## Background
Photographers using our 35 mm SLR want to shoot series without working the winding lever. The camera's base already has a winding coupler. We need a power winder that fastens under the camera, winds the film and cocks the shutter after each exposure. It is a middle-priced accessory, made by a small camera-equipment maker at 100,000 a year.

## Goals
- Wind a frame within 0.5 s on fresh cells, against up to 0.15 N m.
- Never load the coupler above 0.3 N m.
- At the end of the film, stop within 3 s and tell the user.
- Leave hand winding and the rewind release usable.
- Run on AA cells, changed without tools; any catch opens with 6 N or less.
- Fit by hand, store the coupler's cap, and offer a 1/4-20 tripod socket.

## Constraints
- At most 160 mm long, 50 mm deep and 40 mm below the camera; 300 g with cells.
- Used outdoors in dry weather.
- The maker cuts no gear teeth. Assembly is by hand, and the drive must be run before the case is closed.
- Camera base, seen from the front; x right, y back from the tripod socket, in mm:
  - Tripod socket: 1/4-20, 5.5 deep.
  - Coupler (-53.3, 5.6): face 2.5 inside a 12 opening; two opposite slots 2.6 wide and 2 deep, between diameters 7 and 10. Half a turn winds a frame, then the camera blocks it.
  - Locating hole (-64.1, 12.1): diameter 2.5, 4 deep.
  - Rewind release (-36.4, 12.1): flush, pressed in 1.5.
  - Contacts (65.7, 2.3) and (65.7, 5.7): 1.3 deep in an oval recess 18 by 8, long way fore and aft; at most 1 N each. The camera joins them from shutter closing until the frame is wound.
  - Cap: rim 20 across and 0.8 thick, boss 12 across, 2.5 thick in all.

# The design

**What half a turn costs**

Half a turn against 0.15 N m in 0.5 s is 0.94 W at the coupler. A 130-size motor for 6 V gives 11,000 rpm free and 6.8 mN m at stall, so its best output is 1152 rad/s x 0.0068 / 4 = 1.96 W. I allow 60 % through the gears, which leaves 1.2 W.

That settles the cells. Three AA cells give 4.5 V, where the same motor's best is 1.1 W, or 0.66 W at the coupler: too little at any ratio. I take four, in series.

A worm would save two gear stages, but if the whole train then gives only 40 %, 0.78 W is left, again too little. I use a bevel pair of 3:1 and spur stages of 3, 3 and 3.5, together 94.5:1. At 0.15 N m the motor carries 0.15 / (94.5 x 0.6) = 2.6 mN m and runs at about 6700 rpm, and half a turn takes 0.42 s.

**Cells, motor and thumbwheel under one base**

Four cells in one row are 202 mm long, over the 160 allowed. Laid flat under the mechanism they fit the length, but the drive needs 28.6 mm from its lower plate to the top face; with 14.5 for the cells and 2 for a panel that is 45 mm, over the 40. So two rows of two stand one above the other behind the mechanism, and the case becomes 142 x 42 x 34 mm.

The motor could stand upright and spare the bevel gears. With its tags it is 28 mm tall, and pinion and panels would use up most of the 40 mm. Lying lengthwise on its flat it is 15.4 mm high, and the thumbwheel fits above it. The price is one bevel pair, and a tripod socket that sits 32 mm to the right of the camera's, because the motor fills the space under the screw.

**Letting go at the right torque**

Without a limiter, a stalled motor puts 6.8 x 94.5 x 0.6 = 0.39 N m on the coupler. That breaks the 0.3 limit, so the output gear drives through friction. Two opposed disc springs clamp it on the flange of a steel hub with about 180 N. At a friction of 0.1 on radii of 6.1 and 6.5 mm it slips at 180 x 0.1 x 12.6 mm = 0.23 N m. The nut is set with a torque gauge and locked, so scatter in springs and friction is set out. The springs are 20 mm across and specially made: the corners of the frame's pillars come to about 11 mm from this axis, and a 25 mm spring would hit them.

The hub is pressed over a bought one-way roller clutch, rated 0.34 N m, on a 4 mm case-hardened shaft. It drives one way and freewheels when the user winds by hand.

**Meeting the camera**

The dog slides on a 4.2 mm square of the shaft. If its two lugs miss the slots they must sink 1.4 mm; the dog can sink 1.8 mm against its spring, and snaps in on the first turn.

A nickel-plated 1/4-20 screw has its 8 mm hexagon head keyed in a zinc thumbwheel of 23.4 mm. About 10 N from the thumb gives 0.12 N m, which at a torque factor of 0.2 pulls the faces together with some 90 N. The wheel's hub bears on a boss under the top panel, and a 0.5 mm rubber pad grips the camera. Winding tries to twist the winder round the screw. A steel pin 65 mm away holds it with 0.23 / 0.065 = 3.5 N.

The rewind plunger is acetal. Its button is 7 mm in front of its rod, and the rod passes about 2 mm clear of the nearest gear. Two plated brass pins on springs meet the contacts. A stainless clip holds the cap in a pocket of the top face.

**Changing cells, and the circuit**

A blind bay loaded from the end would need a core over 100 mm long, which at 0.5 degrees of draft widens by 1.8 mm. Instead the back of the case is a holder that slides off to the right on a rail under each panel. A sprung acetal latch drops behind the body's wall as the terminals meet.

On the board, whose parts are not drawn, the camera's signal pulls in a relay that runs the motor. When the frame is wound the signal ends, and the relay's rest contact brakes the motor. At the end of the film the signal stays: the clutch slips until a timer drops the relay after 1.5 s and lights a lamp.

**Teeth without gear cutting**

At 100,000 a year moulds, dies and compacting tools pay, and they form all the teeth. The bevel pinion is nylon and its wheel acetal, since they run fastest. The double gears are pressed and sintered steel, soaked in oil, and run straight on hardened 2 mm axles. The output gear is sintered too, but hardened, because its faces slip.

Housings and holder are ABS. The housings' panels are 2 mm, thinned to 1.6 mm under the rubber pad and 0.9 mm at the holder's track. Their outer walls are 2.7 mm, less a 0.7 mm bed where the vinyl covering lies, so 2 mm remains there. The dog is metal injection moulded in 420 steel and hardened. Support and top plate are stamped steel, 1.2 and 1.5 mm, with the bearing seats reamed in a jig, because stamped holes alone wouldn't hold the gear centres. Screws and pins are headed. Motor, roller clutch, bushes, axles, pillars, spacers, switch and lamp are bought.

**Order of assembly**

1. Build the slip clutch, set it, and hang it with the shaft in the top plate.
2. Screw the motor to the support plate. Add its pinion, the bevel wheel, axles, pillars, spacers and gears, and close with the top plate. Fit dog and spring. This frame runs by itself on the bench.
3. In the upturned upper housing fit thumbwheel, screw, signal pins and board; the locating pin and cap clip go in first, from the other side.
4. Put tripod socket, plunger, frame, switch and lamp in the lower housing, and solder the leads.
5. Close with four screws from below. Glue on pad and covering, and slide on the loaded holder.

**Check against the brief**

- Frame time: 0.42 s by sum at 0.15 N m, without the motor's run-up and the cells' voltage drop under load; to be tested. Tired cells at 4.8 V take about 0.63 s.
- Coupler load: 0.23 N m as set, under the 0.3. But friction risen from 0.1 to 0.13 would reach the limit, so "never" isn't shown yet. Break-away torque and drift of the friction with wear are to be tested, and the nut set lower if they come near 0.3.
- End of film: 1.5 s by design, with a lamp; to be tested over the limits of relay and timer.
- Hand winding: met through the roller clutch.
- Rewind: met. The tip rises 2.1 mm and enters the base by 1.9 mm, where the release needs 1.5.
- Cells: AA, no tools. The latch spring asks 0.68 N/mm x 4.3 mm = 2.9 N; friction comes on top, so the 6 N is to be tested.
- Fitting by hand: met. The screw stands 4.0 mm above the pad at rest and 4.8 mm drawn up, within the 5.5 mm socket.
- Cap: met; the pocket is 22.5 mm wide and 3.1 mm deep, the cap 20 mm across and 2.5 mm thick.
- Tripod socket: fitted; its stiffness off the camera's axis is to be tested.
- Size: met, 143.5 mm long over the lamp, 44 mm deep over the latch knob, 34.1 mm below the camera; the limits are 160, 50 and 40.
- Mass: met, about 260 g of the 300 allowed, of which the cells are 92 g.
- Contacts: met, 0.18 N/mm x 2.9 mm = 0.5 N each, against at most 1 N.
- Dry outdoor use: the seam is lapped against dust along the front and most of the left end, and nothing is sealed. Dust in the gears and winding with cold cells are still to be tried.
- No cut gears, and a drive that runs before closing: both met.
- Price: not costed; parts, tools and hand assembly must be added up before tools are ordered.

The weak spots are my own trades. The double gears have soft flanks and no bushes, which a life test must confirm. Glue alone holds the holder's terminals and the main switch; they need barbs or ribs, unless pull tests prove the bond. Out of the body, only the bridge contact's leaves hold the cells, and the shortest can drop out if the holder is turned open side down. Nor would two of the shortest, 99 mm in a row, touch both contacts, which stand 100.4 mm apart. That stays open: the leaves must reach about 2 mm farther, with a retaining lip if cells still drop out; neither is in the model yet. The motor's winding and tapped face need its maker's word.

design.py (build123d, millimetres) builds the pieces and their assembly, and ends with product, the parts list, where each made piece names the folder of its shop programs. Its other words: bodies: what moves as one, the first standing still; joins: how the copies of a body hold; joints: a tree, each at 0 in the pose drawn; stops: copies that meet at the end of a range; couples: gears, screws, belts and cables; springs: their two ends; cables: drawn only; order: each copy with the way it comes from, and how far; show: about six seconds of the product at work; yearly: how many are made in a year; spec: the ratings, loads, sizes and flows of such a product; aside: pushed off its place meanwhile; tolerances: datums, sizes and fits that matter, by piece. Part 1 of 2:

FILE: design.py
"""Clip-on power winder for a 35 mm SLR: 6 V, half a turn of the dog a frame."""
from functools import cache
from math import acos, asin, atan, cos, degrees, hypot, pi, radians, sin, tan

from build123d import *


# Housings
LENGTH, DEPTH, HEIGHT = 142, 42, 34
END, SEAM = LENGTH / 2, HEIGHT / 2
NOSE_X, NOSE_Y, NOSE_R = 60, 6.5, 2.5
PLAN = [(-NOSE_X, 0, NOSE_R), (NOSE_X, 0, NOSE_R), (END, NOSE_Y, NOSE_R), (END, DEPTH, 5.5), (-45, DEPTH, 3.5), (-49.5, 36, 1),
        (-59.5, 36, 12), (-END, 28, 5), (-END, NOSE_Y, NOSE_R)]  # corners and their radii
DRAFT, CORE_DRAFT = 1, 0.5
EDGE_R, FAR_EDGE_R = 1.1, 3
WALL, PANEL, RIB = 2.7, 2, 1.3
CEILING = HEIGHT - PANEL
LAP, LAP_HIGH = 1.8, 1  # lip of the seam
SKIN, SKIN_SUNK = 0.5, 0.7  # coverings and pad; the body covering's bed, in from the seam
BAND_LOW, BAND_HIGH, COVER_END, COVER_BACK = 6.6, 29.3, 68, 24
BAY_Y, STEP_X, STEP_Y, STEP_WALL = 25.4, -35.65, 29.2, 1  # battery bay
BAY_X, SPLIT_Y, SPLIT_X = -40.3, 32.8, 68.4  # seams round the holder
RAIL_Y, RAIL_W, RAIL_Z, RAIL_END, ROOF = 29.1, 1.2, 32.3, 68, 33.1  # the holder's track under each panel
RUNNER_Y, SIDE_PLAY, HIGH_PLAY, LEAD_IN = 27.4, 0.2, 0.15, 4
CASE_TIES, CASE_SEAT, CASE_JOINT = [(-51.8, 4.6), (-43.6, 25.9)], 2, SEAM + LAP_HIGH  # posts of the left case screws
POCKET_X, POCKET_END, POCKET_Y, POCKET_W, POCKET_Z, RAMP = 24, 58.5, 14.2, 22.5, 30.9, 8
ISLAND, ISLAND_L, ISLAND_W = (63.5, 17.4), 17, 7.2
PAD_Z, PAD_HOLE = HEIGHT - 0.4, 12
PAD = [(-59.3, 2, 2), (21.7, 2, 1.5), (21.7, 26.3, 2), (-34.3, 26.3, 1.5), (-34.3, 20.6, 3.5), (-42.5, 20.6, 3.5),
       (-42.5, 34.5, 2), (-59, 34.5, 10), (-69.5, 27.2, 3.5), (-69.5, 8, 2)]
SURROUND_W, SURROUND_Z, WINDOW_W, SILL_Z, THROAT_W, THROAT_Z, WINDOW_DEEP = 32, 21.7, 29, 22.6, 21.5, 23.2, 4.3

# Mounting screw and tripod socket: 1/4-20 UNC, ISO 1222
SCREW_X, MID_Y = -2.2, 13.4
UNC_D, UNC_PITCH, UNC_BLANK, SCREW_TOP, SCREW_THREAD = 6.35, 1.27, 5.52, 38.1, 7
SCREW_AF, SCREW_HEAD, SCREW_LIFT = 8, 3, 0.8
WHEEL_D, WHEEL_Z, WHEEL_H, WHEEL_TEETH = 23.4, 23.6, 3.6, 48
HUB_D, HUB_TOP = 12, 28.2
SOCKET_X, SOCKET_D, SOCKET_L, SOCKET_FLANGE, SOCKET_FLANGE_H = 30, 9, 6.5, 11, 1

# What meets the camera's base
DOG, DOG_D, DOG_BORE, DOG_TOP, LUG_H, LUG_W = (-55.5, 19), 9.3, 7.25, 36.4, 1.6, 2.2
DOG_FLOOR, DOG_SEAT, DOG_SINK = 34.5, 33.1, 1.8
CAP_D, CAP_H, CAP_HOLE, CAP_HOLE_R, CAP_TURN = 7, 1.2, 1, 2, 30
CAP_THREAD, CAP_PITCH, CAP_L, CAP_TAP, CAP_DRILL, CAP_RELIEF = 2.5, 0.45, 4, 4.8, 5.7, 0.6
PIN, PIN_D, PIN_TOP, PIN_FOOT = (-66.3, 25.5), 2.4, 37.7, 24.8
SIGNALS = [(ISLAND[0], ISLAND[1] + side * 1.7) for side in (-1, 1)]
SIGNAL_D, SIGNAL_TOP, SIGNAL_SINK, SIGNAL_COLLAR = 1.2, 36.4, 2.5, 0.8  # travel and collar
ROD, ROD_D, ROD_TRAVEL = (-38.6, 25.5), 3.3, 2.1
SIGNAL_TAIL, SIGNAL_SHANK, SIGNAL_BORE = 21.5, 1.6, 2.5
BUTTON, BUTTON_D, FOOT_D, FOOT_FLAT, BUTTON_FLOOR, DISH_D = (ROD[0], 18.5), 8, 9.4, 4.1, 1.2, 12.5
CLIP_T, CLIP_R, CLIP_Z, CLIP_W, NOTCH_X, NOTCH_R = 0.25, 1.6, 32, 21.6, 43, 7
CLIP_LINE = [(40.7, 0.4), (43.3, -0.7), (46.5, CLIP_T / 2), (POCKET_END - 0.4, CLIP_T / 2)]
CLIP_SCREWS = [(55.5, POCKET_Y + side * 7.7) for side in (-1, 1)]

# Chassis and gears
PLATE, TOP_PLATE, PLATE_R, PLATE_Z, PILLAR = 1.2, 1.5, 0.8, 5.4, 18
TOP_PLATE_Z = PLATE_Z + PLATE + PILLAR
MODULE, SHIFT, BACKLASH, ROOT_FILLET, PINION, WHEEL, OUTPUT = 0.5, 0.3, 0.05, 0.1, 12, 36, 42
CENTRES, LAST_CENTRES = MODULE * (PINION + WHEEL) / 2, MODULE * (PINION + OUTPUT) / 2
LAST_SLANT = degrees(asin((DOG[1] - MID_Y) / LAST_CENTRES))
SECOND, FIRST, BEVEL = AXLES = [(DOG[0] + LAST_CENTRES * cos(radians(LAST_SLANT)) + k * CENTRES, MID_Y) for k in range(3)]
AXLE_D, AXLE_SEAT, AXLE_L, GEAR_BORE, GEAR_HUB, FACE = 2, 1.96, 21.8, 2.04, 4.8, 2.1
AXLE_EYE, SEAT_ZONE = 2.08, 0.06  # the axles' holes in the top plate; the zone that holds each reamed hole's place in both plates
SHORT, LONG = SPACERS = 4.5, 7  # one of each on a double gear's axle
GEAR_FOOT, GEAR_L, BEVEL_L = PLATE_Z + PLATE, PILLAR - SHORT - LONG - 0.2, PILLAR - LONG - 0.15
FIRST_Z, SECOND_Z = GEAR_FOOT + SHORT, GEAR_FOOT + LONG
BEVEL_IN, BEVEL_OUT, BEVEL_BACK = 6.3, MODULE * WHEEL / 2, 7.4
PINION_HUB_D, PINION_HUB, RING_D, RING_BORE, RING_W = 4, 3.6, 8, 4.1, 3.2
RING_X = BEVEL[0] + BEVEL_OUT + PINION_HUB - RING_W / 2
MOTOR_X, MOTOR_Z, MOTOR_D, MOTOR_FLATS, MOTOR_L, MOTOR_BOSS = BEVEL[0] + 15.8, 12.5, 20.4, 15.4, 25, 6.1
MOTOR_SCREWS = -6, 6
MOTOR_FACE, MOTOR_TAG = Plane((MOTOR_X, MID_Y, MOTOR_Z), x_dir=(0, 1, 0), z_dir=(-1, 0, 0)), 0.33 * MOTOR_D
SHELF_Z, SHELF_END, PLATE_NEAR, PLATE_FAR = 21.8, 8, MID_Y - 8.8, MID_Y + 8.8
SUPPORT_LINE = [(-64, PLATE / 2), (MOTOR_X - PLATE / 2, PLATE / 2), (MOTOR_X - PLATE / 2, SHELF_Z - PLATE_Z - PLATE / 2),
                (SHELF_END, SHELF_Z - PLATE_Z - PLATE / 2)]
PLATE_LEFT = [(-46.5, PLATE_FAR, 1.5), (-46.5, 27.5, 1.5), (-45.3, 29, 1.5), (-45.3, 33, 2), (-52, 33, 2), (-64, 24, 2), (-64, 6.2, 2),
              (-59, 3.1, 2), (-54.8, 3.1, 1), (-54.8, 7.6, 1.5), (-49.5, 7.6, 2), (-46.5, PLATE_NEAR, 2)]
PILLARS, TIES, FREE_HOLE, SMALL_HOLE, SMALL_PILOT = [(-59, 6), (-48.5, 30.5)], [(-10, MID_Y - 6.2), (-10, MID_Y + 6.2)], 2.2, 1.8, 1.25
SHAFT_D, SHAFT_FOOT, SHAFT_AF, DISC_D, DISC_H, GROOVE_D, GROOVE_W = 4, 4.4, 4.2, 9, 0.9, 3.2, 0.65
JOURNAL = SHAFT_D - 0.004  # h6, as the clutch asks
BUSH_D, BUSH_FLANGE, CLUTCH_D, CLUTCH_SEAT, CLUTCH_L, CLUTCH_Z = 8, 2, 8, 7.98, 8, 16
# Slip clutch: two disc springs clamp the output gear on its hub with about 180 N, each pressed 0.25 flatter; the nut sets it to slip at 0.23 N m
SLIP_D, SLIP_L, SLIP_PITCH, SLIP_THREAD, SLIP_FLANGE, SLIP_FLANGE_H, OUTPUT_FACE, OUTPUT_BORE = 12, 7.8, 0.75, 3, 14, 0.8, 3, 12.05
SLIP_SPRING_D, SLIP_SPRING_BORE, SLIP_SPRING_T, SLIP_SPRING_H, SLIP_SPRING_FREE, NUT_AF, NUT_H = 20, 12.2, 0.5, 0.8, 1.05, 14, 2
SLIP_Z = CLUTCH_Z + CLUTCH_L - SLIP_L
OUTPUT_Z = SLIP_Z + SLIP_FLANGE_H
NUT_Z = OUTPUT_Z + OUTPUT_FACE + 2 * SLIP_SPRING_H
DISC_Z, GROOVE_Z = TOP_PLATE_Z + TOP_PLATE + BUSH_FLANGE, CLUTCH_Z - 0.02 - GROOVE_W

# Circuit
BOARD_Z, BOARD_T = 23, 1.6
BOARD_TOP = BOARD_Z + BOARD_T
BOARD = [(14, 4.5, 1), (61.5, 4.5, 1), (66.5, 7.8, 1), (66.5, 23.5, 1), (14, 23.5, 1)]
POSTS, POST_SEAT, BOARD_SCREW = [(41, 8.5), (55, POCKET_Y)], BOARD_Z - 1.7, CLIP_SCREWS[0]
CHANNEL_Y, CHANNEL_X, CHANNEL_END = 23.5, -33, 10  # holds the battery leads under the top panel
LEADS = {"plus": (16.5, 21), "minus": (16.5, 18), "motor+": (23.5, 15.6), "motor-": (23.5, 8),
         "switch in": (64, 11.5), "switch out": (61.5, 8), "lamp+": (57, 20), "lamp-": (59.6, 20)}
LEAD_HOLE, SIGNAL_HOLE, POST_HOLE = 0.9, 1.4, 2.5
SWITCH, SWITCH_SIZE, SWITCH_TRAVEL = (END - WALL, 12.3, 15), (8.5, 3.7, 3.5), 2
SWITCH_BASE = Plane(SWITCH, x_dir=(0, -1, 0), z_dir=(1, 0, 0)).offset(-SWITCH_SIZE[2])
LAMP = (END - WALL - 1, 19.6, SEAM)

# Battery holder: AA cells to IEC 60086, at most 14.5 x 50.5
OVERRUN = 0.3  # how far it can be pushed past its place, so that the latch drops in
HOLDER_X, HOLDER_Y, CAP_X, CAP_Y = BAY_X + OVERRUN, SPLIT_Y + 0.1, SPLIT_X + 0.2, BAY_Y + 0.3
HOLDER_COVER_X, HOLDER_COVER_END, HOLDER_COVER_Y, HOLDER_SUNK = -28, 61, 35.6, 0.45
CELL_D, CELL_L, CELL_X, CELL_Y, ROWS = 14.3, 50.3, -33.2, 33, [SEAM - 7.25, SEAM + 7.25]
FAR_WALL, END_WALL, BULKHEAD_X, BULKHEAD_Y, BULKHEAD_T = 40.3, 69.3, -34.45, 26.5, 1
CELL_TOP, RUNNER_X = SEAM + 14.5, BULKHEAD_X - BULKHEAD_T / 2
TAB_T, TAB_R, TAB_W, TAB_Y, TAB_L, CROWN = 0.2, 0.4, 5, 27.6, 8.2, 0.6  # the crown reaches a base recessed by 0.5
TAB_X, TAB_MID, TAB_BACK = BULKHEAD_X + BULKHEAD_T / 2 + TAB_T, CELL_Y - TAB_Y, BULKHEAD_T + 1.5 * TAB_T
TAB_LINE = [(TAB_MID + 2, TAB_T / 2), (TAB_MID, TAB_T / 2 - CROWN), (TAB_MID - 2, TAB_T / 2), (0, TAB_T / 2), (0, TAB_BACK), (TAB_L, TAB_BACK)]
LEAF_T, LEAF_R, LEAF_W, LEAF_NOTCH, LEAF_YS = 0.3, 0.6, 2, 0.7, (30.5, 34.2)
LEAF_LINE = [(11.5, -2.5), (13.5, -1.25), (16.8, -1.9), (16.8, 0), (2.2, 0), (2.2, 2.5), (ROWS[0], 5.06), (12, 4)]
LEAF_X = BAY_X + 0.05
BRIDGE_T, BRIDGE_R, BRIDGE_X, BRIDGE_HALF, BRIDGE_BAR, BRIDGE_GAP = 0.3, 1.2, END_WALL - 0.05, 14, 2.4, 0.3
BRIDGE_SIDE, BRIDGE_BACK, BARB = 4.9, -7, [(BRIDGE_HALF, 0), (BRIDGE_HALF + 0.25, 0), (BRIDGE_HALF, 1.2)]
BRIDGE_LINE, BRIDGE_TIP = [(-BRIDGE_HALF, BRIDGE_T / 2), (-11, BRIDGE_T / 2), (5, 1.2), (7.25, 1.9), (9, 1.3)], 2.7
LATCH_X, LATCH_TRAVEL, PAWL_T, POST_W, POST_L, LATCH_SEAT = -37.25, 1.7, 3.8, 2.2, 7, 28.5
PAWL_TOP, PAWL_Y, KNOB_Y = 4.5, FAR_WALL - 0.15, DEPTH + 0.15
TENON_L, STAKE = POST_L - 2, 0.6  # the staked head stands this far round the tenon, and this high
HOOK_W, HOOK_H, HOOK_L, HOOK_DEEP, HOOK_RAMP = 2.3, 3.4, 3.2, 1.2, 30

CUT = Mode.SUBTRACT
UP = (Align.CENTER, Align.CENTER, Align.MIN)
MIDDLE = Plane.XY.offset(SEAM)


def block(x0, x1, y0, y1, z0, z1, mode=Mode.ADD):
    with Locations((x0, y0, z0)):
        Box(x1 - x0, y1 - y0, z1 - z0, align=Align.MIN, mode=mode)


def rod(places, d, z0, z1, mode=Mode.ADD, draft=0):
    """Upright rounds of diameter d at z0, narrowing toward z1 by the draft."""
    high = abs(z1 - z0)
    with Locations(*[Location((x, y, z0), (0 if z1 > z0 else 180, 0, 0)) for x, y in places]):
        if draft:
            Cone(d / 2, d / 2 - high * tan(radians(draft)), high, align=UP, mode=mode)
        else:
            Cylinder(d / 2, high, align=UP, mode=mode)


def outline(corners, plane=Plane.XY, inset=0):
    """A polygon of corners (u, v) or (u, v, radius)."""
    with BuildSketch(plane) as sketch:
        Polygon(*[c[:2] for c in corners], align=None)
        for u, v, r in (c for c in corners if len(c) == 3):
            fillet(sketch.vertices().sort_by_distance((u, v, 0))[0], r)
        if inset:
            offset(amount=-inset)
    return sketch.sketch


def oblong(u0, u1, v0, v1, plane=Plane.XY, r=0):
    return outline([(u, v, r) if r else (u, v) for u, v in ((u0, v0), (u1, v0), (u1, v1), (u0, v1))], plane)


def front(y):
    """The plane of x and z at this y; it faces the viewer."""
    return Plane.XZ.offset(-y)


def strip(line, t, r, plane=Plane.XZ):
    """The edge view of sheet t thick, bent along this middle line to the inner radius r."""
    with BuildSketch(plane) as section:
        with BuildLine():
            FilletPolyline(*line, radius=r + t / 2)
        trace(line_width=t)
    return section.sketch


def turned(profile):
    with BuildPart() as piece:
        revolve(outline(profile, Plane.XZ), Axis.Z)
    return piece.part


def hexagon(flats, z):
    with BuildSketch(Plane.XY.offset(z)) as sketch:
        RegularPolygon(flats / 2, 6, major_radius=False)
    return sketch.sketch


@cache
def envelope():
    """The outer form above the seam, which the housings and the holder share."""
    with BuildPart() as form:
        extrude(outline(PLAN, MIDDLE), SEAM, taper=DRAFT)
        fillet(form.edges().group_by(Axis.Z)[-1], EDGE_R)
        top_y = DEPTH - SEAM * tan(radians(DRAFT))
        extrude(outline([(top_y, HEIGHT, FAR_EDGE_R), (DEPTH, SEAM), (DEPTH + 2, SEAM), (DEPTH + 2, HEIGHT + 2),
                         (30, HEIGHT + 2), (30, HEIGHT)], Plane.YZ), LENGTH, both=True, mode=CUT)
    return form.part


def bay(x=BAY_X, y=BAY_Y, step_x=STEP_X, step_y=STEP_Y):
    return outline([(step_x, y), (END + 9, y), (END + 9, DEPTH + 9), (x, DEPTH + 9), (x, step_y), (step_x, step_y)], MIDDLE)


def cover_field(inset=0):
    """The body covering's field as seen from the front; the window's surround stands in it."""
    left, right, top = SCREW_X - SURROUND_W / 2 - inset, SCREW_X + SURROUND_W / 2 + inset, BAND_HIGH - inset
    return outline([(-END - 2, BAND_LOW + inset), (COVER_END - inset, BAND_LOW + inset, 1.2), (COVER_END - inset, top, 1.2), (right, top),
                    (right, SURROUND_Z - inset), (left, SURROUND_Z - inset), (left, top), (-END - 2, top)], front(COVER_BACK - inset))


def cover_recess(band):
    with BuildPart() as recess:
        extrude(cover_field(), COVER_BACK + 2)
        extrude(outline(PLAN, Plane.XY.offset(band), SKIN_SUNK), SEAM - band, taper=CORE_DRAFT, mode=CUT)
        split(bisect_by=MIDDLE, keep=Keep.TOP if band > SEAM else Keep.BOTTOM)
    return recess.part


def lap(inset, high):
    with BuildPart() as lip:
        extrude(outline(PLAN, MIDDLE, inset), high)
        extrude(outline(PLAN, MIDDLE, WALL if inset == LAP else WALL + 0.2), high, mode=CUT)
        play = LAP - inset
        block(-END, 64 + play, 0, BAY_Y - RIB - 1 + play, SEAM, SEAM + high, Mode.INTERSECT)
    return lip.part


@cache
def half_shell():
    """What both housings have, drawn as the upper one."""
    with BuildPart() as shell:
        add(envelope())
        room = outline(PLAN, MIDDLE, WALL) - bay(BAY_X - RIB, BAY_Y - RIB, STEP_X - STEP_WALL, STEP_Y - RIB)
        extrude(room, CEILING - SEAM, taper=CORE_DRAFT, mode=CUT)
        extrude(bay(), CEILING - SEAM, taper=CORE_DRAFT, mode=CUT)
        block(BAY_X + 0.13, END, SPLIT_Y, DEPTH, CEILING, HEIGHT, CUT)
        block(SPLIT_X, END, BAY_Y + 0.13, DEPTH, CEILING, HEIGHT, CUT)
        # the holder's track: a rebate with a flared mouth, and a rail with a pointed, ramped end
        near, mouth = RUNNER_Y - SIDE_PLAY, RAIL_END - LEAD_IN
        extrude(outline([(STEP_X, near), (mouth, near), (END, near - 1.4), (END, DEPTH), (STEP_X, DEPTH)], Plane.XY.offset(CEILING)),
                ROOF - CEILING, mode=CUT)
        extrude(rail_plan(RAIL_Z, STEP_X, mouth, RAIL_END, 0, -0.35), ROOF - RAIL_Z, dir=(0, 0, 1))
        extrude(outline([(mouth, RAIL_Z), (RAIL_END, RAIL_Z), (RAIL_END, ROOF)], front(RAIL_Y)), RAIL_W, dir=(0, 1, 0), mode=CUT)
        with Locations(Location((END, *LAMP[1:]), (0, 90, 0))):
            Cylinder(1.55, 2 * WALL + 1, mode=CUT)
    return shell.part


def rail_plan(z, start, knee, end, play, flare):
    """The rail or its groove from above: parallel up to the knee, then widening by the flare on each side."""
    near, far = RAIL_Y - play, RAIL_Y + RAIL_W + play
    return outline([(start, near), (knee, near), (end, near - flare), (end, far + flare), (knee, far), (start, far)], Plane.XY.offset(z))


def case_posts(z):
    """From a panel at z to the joint; a web ties the far post to the bay's corner."""
    x, y = CASE_TIES[1]
    rod(CASE_TIES, 5.1, z, CASE_JOINT, draft=CORE_DRAFT)
    extrude(oblong(x + 0.6, BAY_X - 0.5, y + 0.6, STEP_Y - 0.5, Plane.XY.offset(z)), SEAM - z if z < SEAM else CASE_JOINT - z, taper=CORE_DRAFT)


def window(y):
    """The thumbwheel's bevelled opening, cut across at this depth."""
    half = (WINDOW_W + (THROAT_W - WINDOW_W) * y / WINDOW_DEEP) / 2
    sill = SILL_Z + (THROAT_Z - SILL_Z) * y / WINDOW_DEEP
    return oblong(SCREW_X - half, SCREW_X + half, sill, BAND_HIGH - 0.02 * y, front(y))


def pad_field(grow=0):
    with BuildSketch(Plane.XY.offset(PAD_Z)) as field:
        add(outline(PAD, inset=-grow))
        with Locations(DOG, (SCREW_X, MID_Y)):
            Circle(PAD_HOLE / 2 - grow, mode=CUT)
    return field.sketch


def pocket(wall=0):
    """The cap pocket with its ramp; with a wall, what it takes up inside."""
    with BuildPart() as hollow:
        floor, near, far = POCKET_Z - wall, POCKET_Y - POCKET_W / 2 - wall, POCKET_Y + POCKET_W / 2 + 0.6 * wall
        top = CEILING + 0.5 if wall else HEIGHT
        with BuildSketch(front(far)) as side:
            with BuildLine():
                Polyline((POCKET_X - wall, top), (POCKET_END + wall, top), (POCKET_END + wall, floor), (POCKET_X + RAMP, floor))
                TangentArc((POCKET_X + RAMP, floor), (POCKET_X - wall, top), tangent=(-1, 0))
            make_face()
        extrude(side.sketch, far - near, dir=(0, -1, 0))
        fillet(hollow.edges().filter_by(Axis.Z).group_by(Axis.X)[-1], 1.5 + wall)
    return hollow.part


def hook_room(right):
    near = PAWL_Y - PAWL_T
    return oblong(-45.6, right, near - 0.3, near + HOOK_W + 0.35, MIDDLE)


def terminal_notch(y, z):
    block(BAY_X - RIB - 0.5, BAY_X + 0.5, y - LEAF_W / 2 - 0.1, y + LEAF_W / 2 + 0.1, z, z + LEAF_NOTCH, CUT)

def make_upper_housing():
    with BuildPart() as housing:
        add(half_shell())
        add(lap(LAP - 0.1, LAP_HIGH + 0.1), mode=CUT)
        # window, and the gap through which the thumbwheel goes in
        wide, narrow = WINDOW_W / 2 + RIB, THROAT_W / 2 + RIB
        extrude(outline([(SCREW_X - wide, 1), (SCREW_X + wide, 1), (SCREW_X + narrow, WINDOW_DEEP + 0.1), (SCREW_X - narrow, WINDOW_DEEP + 0.1)],
                        Plane.XY.offset(CEILING)), SURROUND_Z - CEILING, taper=CORE_DRAFT)
        add(cover_recess(BAND_HIGH), mode=CUT)
        loft([window(0), window(WINDOW_DEEP + 0.2)], mode=CUT)
        extrude(wheel_gap(HUB_TOP + 0.2, 0, BAY_Y + 1), RIB + 2, mode=CUT)
        # bosses
        add(pocket(RIB))
        rod([(SCREW_X, MID_Y)], HUB_D, CEILING, HUB_TOP + SCREW_LIFT, draft=DRAFT)
        rod(PILLARS[:1], 7, CEILING, TOP_PLATE_Z + TOP_PLATE, draft=DRAFT)
        case_posts(CEILING)
        rod([PIN], 5.2, CEILING, PIN_FOOT - 0.5, draft=DRAFT)
        rod(POSTS, 4.8, POCKET_Z, BOARD_TOP, draft=DRAFT)
        rod(CLIP_SCREWS, 3.8, POCKET_Z, 27, draft=DRAFT)
        rod([BOARD_SCREW], 3.8, POCKET_Z, BOARD_TOP, draft=DRAFT)
        with BuildSketch(Plane.XY.offset(CEILING)), Locations(ISLAND):  # guides the signal pins and their springs
            SlotCenterToCenter(SIGNALS[1][1] - SIGNALS[0][1], SIGNAL_BORE + 2.4, rotation=90)
        extrude(amount=BOARD_TOP + 0.4 - CEILING, taper=CORE_DRAFT)
        block(CHANNEL_X, CHANNEL_END, CHANNEL_Y - 1.6, CHANNEL_Y - 0.55, CEILING - 2.4, CEILING)
        x, y = CLIP_SCREWS[1]
        block(x - 1.4, x + 1.4, y, BAY_Y - 0.5, 27, POCKET_Z)  # ties the far boss to the bay's wall
        # top face
        add(pocket(), mode=CUT)
        block(CLIP_SCREWS[0][0] - 2.5, POCKET_END + 0.5, POCKET_Y - POCKET_W / 2 - 0.5, POCKET_Y + POCKET_W / 2 + 0.5, POCKET_Z - 0.5, CLIP_Z)
        extrude(pad_field(0.15), SKIN, mode=CUT)
        with BuildSketch(Plane.XY.offset(HEIGHT)), Locations(ISLAND):
            SlotOverall(ISLAND_L, ISLAND_W, rotation=90)
        extrude(amount=0.5)
        with BuildSketch(Plane.XY.offset(HEIGHT - 0.2)), Locations(ISLAND):
            SlotOverall(ISLAND_L - 2, ISLAND_W - 2, rotation=90)
        extrude(amount=1, mode=CUT)
        # holes
        rod([DOG], DOG_D + 0.7, HEIGHT, CEILING, CUT)
        rod([(SCREW_X, MID_Y)], UNC_D + 0.5, HEIGHT, HUB_TOP, CUT, DRAFT)
        rod([ROD], 5, HEIGHT, HEIGHT - 1, CUT)
        rod([ROD], ROD_D - 0.1, HEIGHT, CEILING, CUT)
        rod([PIN], PIN_D - 0.03, HEIGHT, PIN_FOOT - 1, CUT)
        rod([PIN], 3.4, HEIGHT, PAD_Z - 0.5, CUT)
        rod(SIGNALS, SIGNAL_HOLE, HEIGHT, CEILING, CUT)
        rod(SIGNALS, SIGNAL_BORE, CEILING, BOARD_TOP, CUT, -CORE_DRAFT)
        rod(PILLARS[:1], 4.25, TOP_PLATE_Z, CEILING, CUT, CORE_DRAFT)  # locates on the chassis screw's head
        rod(CASE_TIES, 1.85, CASE_JOINT, CEILING - 4, CUT, CORE_DRAFT)
        rod(POSTS, 1.8, BOARD_TOP, POCKET_Z - 1, CUT, CORE_DRAFT)
        rod(CLIP_SCREWS, SMALL_PILOT, CLIP_Z, BOARD_TOP, CUT)
        # notches for the minus terminal and the latch
        terminal_notch(LEAF_YS[1], SEAM)
        extrude(hook_room(BAY_X + 0.5), HOOK_H + LATCH_TRAVEL + 0.3, taper=CORE_DRAFT, mode=CUT)
    return housing.part


def wheel_gap(top, play, y):
    half, lean = 10.5 - play, (top - SEAM) * tan(radians(3))
    return outline([(SCREW_X - half, SEAM), (SCREW_X + half, SEAM), (SCREW_X + half - lean, top), (SCREW_X - half + lean, top)], front(y))


def motor_section(plane, less=0):
    with BuildSketch(plane) as section:
        Circle((MOTOR_D - less) / 2)
        Rectangle(MOTOR_D + 1, MOTOR_FLATS - less, mode=Mode.INTERSECT)
    return section.sketch


def button_plan(z, play=0):
    """The button and the arm that carries the rod."""
    with BuildSketch(Plane.XY.offset(z)) as plan:
        with Locations(BUTTON):
            Circle(BUTTON_D / 2 + play)
        with Locations((ROD[0], (ROD[1] + BUTTON[1]) / 2)):
            SlotCenterToCenter(ROD[1] - BUTTON[1], ROD_D + 2 * play, rotation=90)
    return plan.sketch


def make_lower_housing():
    with BuildPart() as housing:
        add(half_shell().mirror(MIDDLE))
        add(cover_recess(BAND_LOW), mode=CUT)
        add(lap(LAP, LAP_HIGH))
        with BuildPart(mode=Mode.PRIVATE) as tab:  # fills the gap behind the thumbwheel
            extrude(wheel_gap(THROAT_Z, 0.15, BAY_Y), RIB)
            extrude(oblong(-END, END, BAY_Y - RIB, BAY_Y, MIDDLE), THROAT_Z - SEAM, taper=CORE_DRAFT, mode=Mode.INTERSECT)
        add(tab)
        floor = Plane.XY.offset(PANEL)
        rod(PILLARS, 7, PANEL, PLATE_Z, draft=DRAFT)
        rod(TIES, 4, PANEL, PLATE_Z, draft=DRAFT)
        rod(CASE_TIES, 7, PANEL, CASE_SEAT + 1.6, draft=DRAFT)
        case_posts(PANEL)
        rod([BUTTON], BUTTON_D + 4, PANEL, PLATE_Z, draft=DRAFT)
        rod([(SOCKET_X, MID_Y)], SOCKET_D + 4, PANEL, SOCKET_L, draft=DRAFT)
        rod(POSTS, 7.6, PANEL, BOARD_Z, draft=CORE_DRAFT)
        # a rib just clear of the motor catches it in a fall
        extrude(oblong(MOTOR_X + 16, MOTOR_X + 16 + RIB, WALL - 0.5, BAY_Y - 0.5, floor), 6, taper=CORE_DRAFT)
        extrude(motor_section(MOTOR_FACE, -0.7), -MOTOR_L, mode=CUT)
        # switch seat
        (x, y, z), (long, high, deep) = SWITCH, SWITCH_SIZE
        for near, far in ((y - 4.3, y - 3.1), (y + 3.4, y + 5.6)):
            extrude(oblong(x - deep - RIB, x, near, far, floor), z - PANEL, taper=CORE_DRAFT)
        extrude(oblong(x - deep - 0.08, x + 0.05, y - long / 2 - 0.1, y + long / 2 + 0.1, MIDDLE), z - high / 2 - SEAM, taper=CORE_DRAFT, mode=CUT)
        block(x - 1, END, y - 2.5, y + 2.5, z - 1, SEAM, CUT)
        # the latch's catch: a rib behind the wall, and room for the hook
        extrude(oblong(-47, BAY_X - 0.5, 34.8, 34.8 + RIB, floor), SEAM - PANEL, taper=CORE_DRAFT)
        extrude(hook_room(BAY_X - RIB - 0.5), -HOOK_DEEP - 0.4, mode=CUT)
        # holes
        rod(PILLARS, 4.2, PLATE_Z, PANEL, CUT, CORE_DRAFT)  # locate the chassis by its screws' heads
        rod(TIES, SMALL_PILOT, PLATE_Z, 1, CUT)
        rod(CASE_TIES, 4.5, 0, CASE_SEAT, CUT)
        rod(CASE_TIES, 2.65, CASE_JOINT, CASE_SEAT, CUT, CORE_DRAFT)
        extrude(button_plan(0, 0.2), PLATE_Z, taper=-CORE_DRAFT, mode=CUT)
        rod([BUTTON], DISH_D, 0, 1.25, CUT, 60)  # lets a fingertip follow the button
        rod([BUTTON], FOOT_D + 0.4, PLATE_Z, PANEL, CUT, CORE_DRAFT)
        rod([(SOCKET_X, MID_Y)], SOCKET_D - 0.06, SOCKET_L, 0, CUT)
        rod(POSTS, 5, 0, POST_SEAT, CUT, CORE_DRAFT)
        rod(POSTS, POST_HOLE, POST_SEAT, BOARD_Z, CUT)
        terminal_notch(LEAF_YS[0], SEAM - LEAF_NOTCH)
    return housing.part


def holder_cover_line(sunk):
    """The holder's section, this far under its skin: (y, z) from the top round to the bottom."""
    y = DEPTH - sunk - (SEAM - sunk) * tan(radians(DRAFT))
    return [(HOLDER_COVER_Y, HEIGHT - sunk), (y, HEIGHT - sunk), (DEPTH - sunk, SEAM), (y, sunk), (HOLDER_COVER_Y, sunk)]


def holder_cover_field(inset=0):
    return oblong(HOLDER_COVER_X + inset, HOLDER_COVER_END - inset, HOLDER_COVER_Y + inset, DEPTH + 5, r=1.5 - inset)


def holder_room():
    with BuildPart() as room:
        extrude(oblong(HOLDER_X - 5, END_WALL + 0.18, PANEL - 0.18, CEILING + 0.18, front(FAR_WALL - 20)), -20, taper=CORE_DRAFT)
        fillet(room.edges().group_by(Axis.Y)[-1].sort_by(Axis.X)[1:], 2.5)
    return room.part


def runner():
    """The holder's wall beside the cells runs on under the housing's panel, with a groove for the rail."""
    top, floor = ROOF - HIGH_PLAY, RAIL_Z - HIGH_PLAY
    with BuildPart() as strip:
        extrude(outline([(RUNNER_Y, top), (RUNNER_Y, CELL_TOP + 0.07), (FAR_WALL, CELL_TOP - 0.05), (FAR_WALL, CEILING), (HOLDER_COVER_Y, top)],
                        Plane.YZ.offset(RUNNER_X)), END - RUNNER_X, dir=(1, 0, 0))
        extrude(rail_plan(floor, CAP_X + 0.15, RUNNER_X + LEAD_IN, RUNNER_X, SIDE_PLAY, 0.6), top - floor, dir=(0, 0, 1), mode=CUT)
        extrude(outline([(RUNNER_X, floor), (RUNNER_X + LEAD_IN, top), (RUNNER_X, top)], front(RUNNER_Y)), HOLDER_Y + 0.2 - RUNNER_Y,
                dir=(0, 1, 0), mode=CUT)
    return strip.part


def make_battery_holder():
    with BuildPart() as half:
        extrude(outline([(HOLDER_X, HOLDER_Y + 0.6), (HOLDER_X + 0.8, HOLDER_Y), (CAP_X, HOLDER_Y), (CAP_X, CAP_Y), (END + 1, CAP_Y),
                         (END + 1, DEPTH + 1), (HOLDER_X, DEPTH + 1)], MIDDLE), SEAM, taper=CORE_DRAFT)
        add(holder_room(), mode=CUT)
        add(runner())
        add(envelope(), mode=Mode.INTERSECT)
        with BuildPart(mode=Mode.PRIVATE) as recess:
            extrude(holder_cover_field(), HEIGHT)
            _, corner, waist, *_ = holder_cover_line(HOLDER_SUNK)
            extrude(outline([(0, 0), (waist[0], 0), waist, (*corner, FAR_EDGE_R - HOLDER_SUNK), (0, corner[1])], Plane.YZ), END, both=True, mode=CUT)
        add(recess, mode=CUT)
        # bulkhead with the terminal's notch, and the groove for the bridge contact
        with BuildPart(mode=Mode.PRIVATE) as inside:
            extrude(oblong(RUNNER_X - 0.04, RUNNER_X + BULKHEAD_T + 0.04, 0, CELL_TOP + 0.3, front(FAR_WALL)), FAR_WALL - BULKHEAD_Y, taper=CORE_DRAFT)
            block(BAY_X, 0, 0, TAB_Y + 0.45, ROWS[1] - TAB_W / 2 - 0.1, ROWS[1] + TAB_W / 2 + 0.1, CUT)
            top, lip = SEAM + BRIDGE_HALF - 0.03, BRIDGE_X - BRIDGE_T - 0.1
            extrude(oblong(lip - 1, END, top - 1.1, CEILING, front(FAR_WALL)), FAR_WALL - RUNNER_Y, taper=CORE_DRAFT)
            block(lip, END, 0, CELL_Y + BRIDGE_SIDE, SEAM, top, CUT)
            add(holder_room(), mode=Mode.INTERSECT)
        add(inside)
        split(bisect_by=MIDDLE)
    with BuildPart() as holder:
        add([half.part, half.part.mirror(MIDDLE)])
        # rib between the rows, the latch's slot and its spring's corner
        extrude(oblong(BULKHEAD_X, END_WALL - 3, SEAM - 0.55, SEAM + 0.55, front(FAR_WALL)), 2.8)
        block(LATCH_X - POST_W / 2 - 0.1, LATCH_X + POST_W / 2 + 0.1, FAR_WALL, DEPTH, SEAM - POST_L / 2, SEAM + POST_L / 2 + LATCH_TRAVEL, CUT)
        block(HOLDER_X + 0.2, BULKHEAD_X, FAR_WALL - PAWL_T, FAR_WALL, LATCH_SEAT, LATCH_SEAT + 1.2)
        # shoulders that only a cell's pip passes, and a raised cross at each row's plus end
        for z in (ROWS[0] - 3.6, ROWS[0] + 3.6):
            extrude(oblong(BULKHEAD_X, CELL_X + 0.7, z - 0.6, z + 0.6, front(FAR_WALL)), FAR_WALL - CELL_Y + 2, taper=CORE_DRAFT)
        with BuildSketch(front(FAR_WALL)), Locations((CELL_X + 6, SEAM - 3), (CELL_X + 2 * CELL_L - 6, SEAM + 3)):
            Rectangle(3, 0.9)
            Rectangle(0.9, 3)
        extrude(amount=0.3)
    return holder.part


def make_body_covering():  # the vinyl's leather grain is drawn smooth
    with BuildPart() as covering:
        extrude(outline(PLAN, inset=SKIN_SUNK - SKIN) - outline(PLAN, inset=SKIN_SUNK), HEIGHT)
        extrude(cover_field(0.1), COVER_BACK + 2, mode=Mode.INTERSECT)
    return covering.part


def make_holder_covering():
    with BuildPart() as covering:
        extrude(strip(holder_cover_line(HOLDER_SUNK - SKIN / 2), SKIN, FAR_EDGE_R - HOLDER_SUNK, Plane.YZ), END, both=True)
        extrude(holder_cover_field(0.1), HEIGHT + 1, both=True, mode=Mode.INTERSECT)
    return covering.part


def make_top_pad():
    with BuildPart() as pad:
        extrude(pad_field().moved(Pos(Z=-PAD_Z)), SKIN)
        rod([PIN], 3, 0, SKIN, CUT)
    return pad.part


def make_mounting_screw():
    top = SCREW_TOP - SHELF_Z
    with BuildPart() as screw:
        extrude(hexagon(SCREW_AF, 0), SCREW_HEAD)
        add(turned([(0, 0), (UNC_BLANK / 2, 0), (UNC_BLANK / 2, top - SCREW_THREAD), (UNC_D / 2, top - SCREW_THREAD), (UNC_D / 2, top - 0.6),
                    (UNC_D / 2 - 0.6, top), (0, top)]))
    return screw.part


def make_thumbwheel():
    r, low, top, hub = WHEEL_D / 2, SHELF_Z + 0.25 - WHEEL_Z, HUB_TOP - WHEEL_Z, HUB_D / 2
    with BuildPart() as wheel:
        add(turned([(3.25, low), (hub - 0.15, low), (hub, 2, 0.5), (r - 2.3, 2, 0.5), (r - 2.2, 0), (r, 0), (r - 0.05, WHEEL_H - 0.6), (r - 0.6, WHEEL_H),
                    (hub, WHEEL_H, 0.4), (hub - 0.05, top), (3.4, top)]))
        with BuildSketch(), PolarLocations(r, WHEEL_TEETH, 180 / WHEEL_TEETH):
            Polygon((-0.5, 0), (0.2, -0.7), (0.2, 0.7), align=None)
        extrude(amount=WHEEL_H, taper=-0.7, mode=CUT)
        extrude(hexagon(SCREW_AF + 0.15, low), SCREW_HEAD - 0.25, mode=CUT)  # keyed on the screw's head
    return wheel.part


def make_tripod_socket():
    r, top = SOCKET_D / 2, SOCKET_L + SOCKET_FLANGE_H
    return turned([(UNC_D / 2 + 0.2, 0), (r - 0.3, 0), (r, 0.3), (r, SOCKET_L), (SOCKET_FLANGE / 2, SOCKET_L), (SOCKET_FLANGE / 2, top),
                   (UNC_D / 2, top), (UNC_D / 2, 0.2)])


def make_drive_dog():
    skirt, top = DISC_Z + DISC_H + DOG_SINK - DOG_SEAT, DOG_TOP - DOG_SEAT
    r, bore, floor = DOG_D / 2, DOG_BORE / 2, DOG_FLOOR - DOG_SEAT
    with BuildPart() as dog:
        add(turned([(0, 0), (bore, 0), (bore + 0.04, skirt), (r + 0.04, skirt), (r - 0.04, top + LUG_H, 0.3), (bore + 0.04, top + LUG_H, 0.3),
                    (bore, floor), (0, floor)]))
        for side in (-1, 1):
            with Locations((0, side * (r + LUG_W / 2), top)):
                Box(2 * DOG_D, DOG_D, LUG_H, align=UP, mode=CUT)
        Box(SHAFT_AF + 0.12, SHAFT_AF + 0.12, floor, align=UP, mode=CUT)  # slides on the shaft's square
    return dog.part


def make_dog_screw():
    r = CAP_THREAD / 2
    with BuildPart() as screw:
        add(turned([(0, -CAP_L), (r - 0.25, -CAP_L), (r, 0.25 - CAP_L), (r, 0), (CAP_D / 2, 0), (CAP_D / 2, CAP_H, 0.2), (0, CAP_H)]))
        rod([(-CAP_HOLE_R, 0), (CAP_HOLE_R, 0)], CAP_HOLE, 0, CAP_H, CUT)
    return screw.part


def make_output_shaft():
    r, groove = JOURNAL / 2, GROOVE_Z + GROOVE_W
    with BuildPart() as shaft:
        add(turned([(0, SHAFT_FOOT), (r - 0.3, SHAFT_FOOT), (r, SHAFT_FOOT + 0.3), (r, GROOVE_Z), (GROOVE_D / 2, GROOVE_Z),
                    (GROOVE_D / 2, groove), (r, groove), (r, DISC_Z), (DISC_D / 2, DISC_Z), (DISC_D / 2, DISC_Z + DISC_H), (0, DISC_Z + DISC_H)]))
        block(-SHAFT_AF / 2, SHAFT_AF / 2, -SHAFT_AF / 2, SHAFT_AF / 2, DISC_Z, DOG_FLOOR)
        rod([(0, 0)], CAP_THREAD + 0.1, DOG_FLOOR, DOG_FLOOR - CAP_RELIEF, CUT)  # clears the run-out of the screw's thread
        rod([(0, 0)], CAP_THREAD, DOG_FLOOR, DOG_FLOOR - CAP_TAP, CUT)
        rod([(0, 0)], CAP_THREAD - CAP_PITCH, DOG_FLOOR, DOG_FLOOR - CAP_DRILL, CUT)
    return shaft.part


def locating_pin_profile():
    r, collar = PIN_D / 2, PAD_Z - 0.5
    return [(0, PIN_FOOT), (r - 0.2, PIN_FOOT), (r, PIN_FOOT + 0.4), (r, collar), (1.6, collar), (1.6, PAD_Z), (r, PAD_Z),
            (r, PIN_TOP - 1.5), (r - 0.3, PIN_TOP - 0.4), (0.4, PIN_TOP), (0, PIN_TOP)]


def make_locating_pin():
    return turned(locating_pin_profile())


def signal_pin_profile():
    r, collar, shoulder, tail = SIGNAL_D / 2, CEILING - SIGNAL_COLLAR, BOARD_TOP + SIGNAL_SINK, SIGNAL_TAIL
    shank, rim = SIGNAL_SHANK / 2, SIGNAL_BORE / 2 - 0.1
    return [(0, tail), (r - 0.35, tail), (r, tail + 0.6), (r, shoulder), (shank, shoulder), (shank, collar), (rim, collar), (rim, CEILING),
            (r, CEILING), (r, SIGNAL_TOP, 0.5), (0, SIGNAL_TOP)]


def make_signal_pin():
    return turned(signal_pin_profile())

def make_rewind_plunger():
    with BuildPart() as plunger:
        extrude(button_plan(0.1), PLATE_Z - ROD_TRAVEL - 0.1)
        rod([BUTTON], FOOT_D, PANEL, PLATE_Z - ROD_TRAVEL)
        block(-END, BUTTON[0] - FOOT_FLAT, 0, DEPTH, PANEL, PLATE_Z, CUT)  # a flat keeps the gate's stub off the housing
        rod([BUTTON], 4.8, BUTTON_FLOOR, PLATE_Z, CUT)
        rod([ROD], ROD_D, PLATE_Z - ROD_TRAVEL, HEIGHT - 0.1, draft=CORE_DRAFT)
        fillet(plunger.edges().sort_by(Axis.Z)[-1], 0.4)
    return plunger.part


def clip_plan(tip):
    half, end, notch = CLIP_W / 2, CLIP_LINE[-1][0], NOTCH_X + NOTCH_R
    side = [(notch, NOTCH_R, NOTCH_R - 0.1), (tip, NOTCH_R, 2), (tip, half, 1.3), (end, half, 1.3)]
    return side[::-1] + [(x, -y, r) for x, y, r in side]


def make_cap_clip():
    with BuildPart() as clip:
        extrude(strip(CLIP_LINE, CLIP_T, CLIP_R), CLIP_W, both=True)
        extrude(outline(clip_plan(CLIP_LINE[0][0])), 3, both=True, mode=Mode.INTERSECT)
        rod([(x, y - POCKET_Y) for x, y in CLIP_SCREWS], SMALL_HOLE, 0, CLIP_T, CUT)
    return clip.part


def support_plan(end):
    return PLATE_LEFT + [(end, PLATE_NEAR, 2), (end, PLATE_FAR, 2)]


def plate_holes(thick, axle):
    rod([DOG], BUSH_D, 0, thick, CUT)
    rod(AXLES, axle, 0, thick, CUT)
    rod(PILLARS, FREE_HOLE, 0, thick, CUT)


def make_support_plate():
    with BuildPart() as plate:
        extrude(strip(SUPPORT_LINE, PLATE, PLATE_R), DEPTH, both=True)
        extrude(outline(support_plan(SHELF_END)), SHELF_Z, mode=Mode.INTERSECT)
        plate_holes(PLATE, AXLE_SEAT)
        rod(TIES, SMALL_HOLE, 0, PLATE, CUT)
        with Locations(Location((MOTOR_X, MID_Y, MOTOR_Z - PLATE_Z), (0, 90, 0))):
            Cylinder(MOTOR_BOSS / 2 + 0.05, 4, mode=CUT)
            with Locations(*[(0, y) for y in MOTOR_SCREWS]):
                Cylinder(FREE_HOLE / 2, 4, mode=CUT)
    return plate.part


TOP_PLAN = PLATE_LEFT + [(FIRST[0], PLATE_NEAR, 2), (BEVEL[0] + 3.5, MID_Y - 3.5, 2), (BEVEL[0] + 3.5, MID_Y + 3.5, 2), (FIRST[0], PLATE_FAR, 2)]


def make_top_plate():
    with BuildPart() as plate:
        extrude(outline(TOP_PLAN), TOP_PLATE)
        plate_holes(TOP_PLATE, AXLE_EYE)
    return plate.part


def flank(teeth, shift):
    """One flank of a 20 degree involute tooth that lies along +x, from its filleted root to the tip."""
    angle, pitch = radians(20), MODULE * teeth / 2
    base, root, tip = pitch * cos(angle), pitch + MODULE * (shift - 1.25), pitch + MODULE * (shift + 1)
    half = (pi / 2 + 2 * shift * tan(angle) - BACKLASH / MODULE) / teeth + tan(angle) - angle
    points = []
    for k in range(7):
        r = root + (tip - root) * k / 6
        roll = acos(min(base / r, 1))
        side = half - tan(roll) + roll + (0 if k else ROOT_FILLET / r)
        points.append((r * cos(side), r * sin(side)))
    return points


def tooth(teeth, shift):
    side = flank(teeth, shift)
    other, inner = [(x, -y) for x, y in side], side[0][0] - 0.3
    with BuildSketch() as sketch:
        with BuildLine():
            Spline(*side)
            Line(side[-1], other[-1])
            Spline(*other)
            Polyline(other[0], (inner, other[0][1]), (inner, side[0][1]), side[0])
        make_face()
    return sketch.face()


@cache
def spur(teeth):
    """Pinions have a tooth on +x, wheels a gap."""
    shift = SHIFT if teeth == PINION else -SHIFT
    one = tooth(teeth, shift)
    with BuildSketch() as gear:
        Circle(MODULE * (teeth / 2 + shift - 1.25))
        with PolarLocations(0, teeth, 0 if teeth == PINION else 180 / teeth):
            add(one)
    return gear.sketch


def teeth_between(teeth, z0, z1):
    extrude(spur(teeth).moved(Pos(Z=z0)), z1 - z0, dir=(0, 0, 1))


def bevel(teeth, mate, shift, turn):
    """A straight bevel gear with its apex at the origin and its body toward -z, left long for trimming."""
    cone, reach = atan(teeth / mate), MODULE * hypot(teeth, mate) / 2
    back = Plane((0, 0, -reach / cos(cone)), x_dir=(cos(cone), 0, sin(cone)), z_dir=(-sin(cone), 0, cos(cone)))
    face = back.location * tooth(teeth / cos(cone), shift)
    one = Solid.make_loft([face.scale(k, about=(0, 0, 0)).outer_wire() for k in (0.55, 1.15)], True)
    root = cone - atan(MODULE * (1.25 - shift) / reach)
    deep = 1.5 * reach * cos(root)
    with BuildPart() as gear:
        add(turned([(0, -0.3 * deep), (0, -deep), (deep * tan(root), -deep), (0.3 * deep * tan(root), -0.3 * deep)]))
        with PolarLocations(0, teeth, turn):
            add(one)
    return gear.part


def make_bevel_pinion():
    with BuildPart() as pinion:
        add(bevel(PINION, WHEEL, SHIFT, 0))
        rod([(0, 0)], 10, -BEVEL_OUT, -BEVEL_IN, Mode.INTERSECT)
        end = -BEVEL_OUT - PINION_HUB
        rod([(0, 0)], PINION_HUB_D, -BEVEL_OUT, end)
        rod([(0, 0)], 1.98, 0, end, CUT)
        block(0, PINION_HUB_D, -1.05, 1.05, end, end + RING_W / 2 + 1.1, CUT)  # the set screw keys it in this slot
    return pinion.part


def make_pinion_ring():  # its set screw draws the pinion's hub against the motor shaft
    with BuildPart() as ring:
        add(sleeve(RING_D, RING_BORE, -RING_W / 2, RING_W / 2))
        with Locations(Rotation(0, 90, 0)):
            Cylinder(1, RING_D, align=UP, mode=CUT)
    return ring.part


def make_bevel_wheel():
    web = MOTOR_Z - 2.8
    with BuildPart() as wheel:
        add(bevel(WHEEL, PINION, -SHIFT, 180 / WHEEL).moved(Pos(Z=MOTOR_Z)))
        rod([(0, 0)], 2 * BEVEL_OUT, BEVEL_BACK, MOTOR_Z, Mode.INTERSECT, DRAFT)
        rod([(0, 0)], 2 * BEVEL_IN, MOTOR_Z, web, CUT, DRAFT)
        rod([(0, 0)], GEAR_HUB, web, GEAR_FOOT, draft=DRAFT)
        teeth_between(PINION, web, FIRST_Z + FACE + 0.5)
        rod([(0, 0)], GEAR_HUB, FIRST_Z, GEAR_FOOT + BEVEL_L, draft=DRAFT)
        rod([(0, 0)], GEAR_BORE, GEAR_FOOT, GEAR_FOOT + BEVEL_L, CUT)
    return wheel.part


def make_double_gear():  # porous and soaked in oil, it is its own bearing on the hardened axle
    with BuildPart() as gear:
        teeth_between(WHEEL, 0, FACE)
        teeth_between(PINION, FACE, GEAR_L)
        rod([(0, 0)], GEAR_BORE, 0, GEAR_L, CUT)
    return gear.part


def make_output_gear():
    with BuildPart() as gear:
        teeth_between(OUTPUT, 0, OUTPUT_FACE)
        rod([(0, 0)], OUTPUT_BORE, 0, OUTPUT_FACE, CUT)
    return gear.part


def make_slip_hub():  # the one-way clutch is pressed into it; the output gear slips on its flange
    r, bore, rim = SLIP_D / 2, CLUTCH_SEAT / 2, SLIP_FLANGE / 2
    return turned([(bore, 0), (rim, 0), (rim, SLIP_FLANGE_H), (r, SLIP_FLANGE_H), (r, SLIP_L - 0.4), (r - 0.4, SLIP_L),
                   (bore + 0.15, SLIP_L), (bore, SLIP_L - 0.15)])


def make_slip_spring():  # drawn free, and so into gear and nut; no stock disc spring with this bore clears the pillars
    outer, inner, rise = SLIP_SPRING_D / 2, SLIP_SPRING_BORE / 2, SLIP_SPRING_FREE - SLIP_SPRING_T
    return turned([(outer, 0), (outer, SLIP_SPRING_T), (inner, SLIP_SPRING_FREE), (inner, rise)])


def make_circuit_board():  # its parts face down
    with BuildPart() as board:
        extrude(outline(BOARD), BOARD_T)
        for places, d in ((POSTS, POST_HOLE), ([BOARD_SCREW], SMALL_HOLE), (SIGNALS, SIGNAL_HOLE), (LEADS.values(), LEAD_HOLE)):
            rod(places, d, 0, BOARD_T, CUT)
        mirror(about=Plane.XZ, mode=Mode.REPLACE)
    return board.part


def make_body_terminal():
    with BuildPart() as terminal:
        extrude(strip(LEAF_LINE, LEAF_T, LEAF_R), LEAF_W / 2, both=True)
    return terminal.part


def make_holder_terminal():
    with BuildPart() as terminal:
        extrude(strip(TAB_LINE, TAB_T, TAB_R), TAB_W / 2, both=True)
    return terminal.part


def make_bridge_contact():  # a frame with a tapered leaf for each row
    outer, inner, side = BRIDGE_HALF, BRIDGE_HALF - BRIDGE_BAR, BRIDGE_SIDE
    with BuildPart() as bridge:
        block(-outer, outer, BRIDGE_BACK, side, 0, BRIDGE_T)
        for way in (1, -1):
            extrude(outline([(way * x, y) for x, y in BARB]), BRIDGE_T, dir=(0, 0, 1))
        block(-inner, inner, -side - 2 * BRIDGE_GAP, side, 0, BRIDGE_T, CUT)
        with BuildPart(mode=Mode.PRIVATE) as leaf:
            extrude(strip(BRIDGE_LINE, BRIDGE_T, BRIDGE_R, front(BRIDGE_GAP)), side - BRIDGE_GAP, dir=(0, 1, 0))
            extrude(outline([(BRIDGE_LINE[1][0] + 1, side), (BRIDGE_LINE[-1][0], BRIDGE_TIP), (BRIDGE_LINE[-1][0], side)]), 3, dir=(0, 0, 1), mode=CUT)
        add([leaf.part, leaf.part.rotate(Axis.Z, 180)])
    return bridge.part


def make_latch_pawl():
    catch = BAY_X - RIB - 0.15 - LATCH_X
    tip, nose = catch - HOOK_L, (HOOK_L - 0.4) * tan(radians(HOOK_RAMP)) - HOOK_DEEP
    with BuildPart() as pawl:
        extrude(oblong(-2.6, 2, -PAWL_TOP, PAWL_TOP, r=0.4), PAWL_T)
        extrude(outline([(0, 0.1), (0, HOOK_H), (tip, HOOK_H, 1), (tip, nose), (catch - 0.4, -HOOK_DEEP), (catch, -HOOK_DEEP), (catch, 0.1)],
                        Plane.XY.offset(PAWL_T - HOOK_W)), HOOK_W, dir=(0, 0, 1))
        with Locations(Location((0, PAWL_TOP, PAWL_T / 2), (-90, 0, 0))):
            Cone(1.05, 0.9, 4, align=UP)  # spring guide
        Box(POST_W + 0.1, TENON_L + 0.1, 2 * PAWL_T, mode=CUT)
    return pawl.part


def knob_blank(proud):
    """The knob with its tenon standing this far out of the pawl."""
    under = PAWL_Y - KNOB_Y
    with BuildPart() as knob:
        extrude(oblong(-6.5, 2.3, -5.5, 5.5, r=1.5), 1.2)
        for y in (-3, 0, 3):
            block(-5.5, 1.3, y - 0.5, y + 0.5, 1.2, 1.8)
        block(-POST_W / 2, POST_W / 2, -POST_L / 2, POST_L / 2, under, 0)
        block(-POST_W / 2, POST_W / 2, -TENON_L / 2, TENON_L / 2, under - PAWL_T - proud, under)
    return knob.part


def make_latch_knob():  # its tenon is heat-staked over the pawl
    with BuildPart() as knob:
        add(knob_blank(0))
        with BuildSketch(Plane.XY.offset(PAWL_Y - KNOB_Y - PAWL_T)):
            RectangleRounded(POST_W + 2 * STAKE, TENON_L + 2 * STAKE, STAKE)
        extrude(amount=-STAKE)
    return knob.part


# Coil springs: wire, outside diameter, active coils, free and fitted length
DOG_SPRING = 0.4, 6.8, 2, 7, DOG_SEAT - DISC_Z - DISC_H
PIN_SPRING = 0.2, 2.2, 10, 8.5, CEILING - SIGNAL_COLLAR - BOARD_TOP
PLUNGER_SPRING = 0.3, 4.5, 3, 6.5, PLATE_Z - BUTTON_FLOOR
LATCH_SPRING = 0.3, 3, 6, 9.6, LATCH_SEAT - SEAM - PAWL_TOP


def sleeve(outer, inner, z0, z1):
    return turned([(inner / 2, z0), (outer / 2, z0), (outer / 2, z1), (inner / 2, z1)])


def coil(wire, outer, coils, free, fitted):
    return sleeve(outer, outer - 2 * wire, 0, fitted)


def make_dog_spring():
    return coil(*DOG_SPRING)


def make_pin_spring():
    return coil(*PIN_SPRING)


def make_plunger_spring():
    return coil(*PLUNGER_SPRING)


def make_latch_spring():
    return coil(*LATCH_SPRING)


# Bought parts
def make_motor():
    with BuildPart() as motor:
        extrude(motor_section(Plane.XY), 5 - MOTOR_L)
        fillet(motor.faces().sort_by(Axis.Z)[-1].edges(), 0.9)
        extrude(motor_section(Plane.XY.offset(5 - MOTOR_L), 1), -5)
        rod([(0, 0)], MOTOR_BOSS, -MOTOR_L - 1.5, 1.6)
        rod([(0, 0)], 2.04, -2.6, 2.6, CUT)
        rod([(x, 0) for x in MOTOR_SCREWS], 2, 0, -3, CUT)
        for x in (-MOTOR_TAG, MOTOR_TAG):
            block(x - 0.2, x + 0.2, -1, 1, -MOTOR_L - 3, -MOTOR_L)
    return motor.part


def make_motor_shaft():
    return turned([(0, -2.5), (1, -2.5), (1, 8.8), (0.8, 9), (0, 9)])


def make_bush():
    bore, seat = SHAFT_D / 2 + 0.015, BUSH_D / 2 + 0.015
    return turned([(bore, -2), (seat, -2), (seat, 0), (6, 0), (6, BUSH_FLANGE), (bore, BUSH_FLANGE)])


def make_spacer(length):
    return sleeve(4, 2.2, 0, length)


def make_slip_nut():
    with BuildPart() as nut:
        extrude(hexagon(NUT_AF, 0), NUT_H)
        rod([(0, 0)], SLIP_D, 0, NUT_H, CUT)
    return nut.part


def make_pillar():
    with BuildPart() as pillar:
        extrude(hexagon(4, 0), PILLAR)
        rod([(0, 0)], 2, 0, PILLAR, CUT)
    return pillar.part
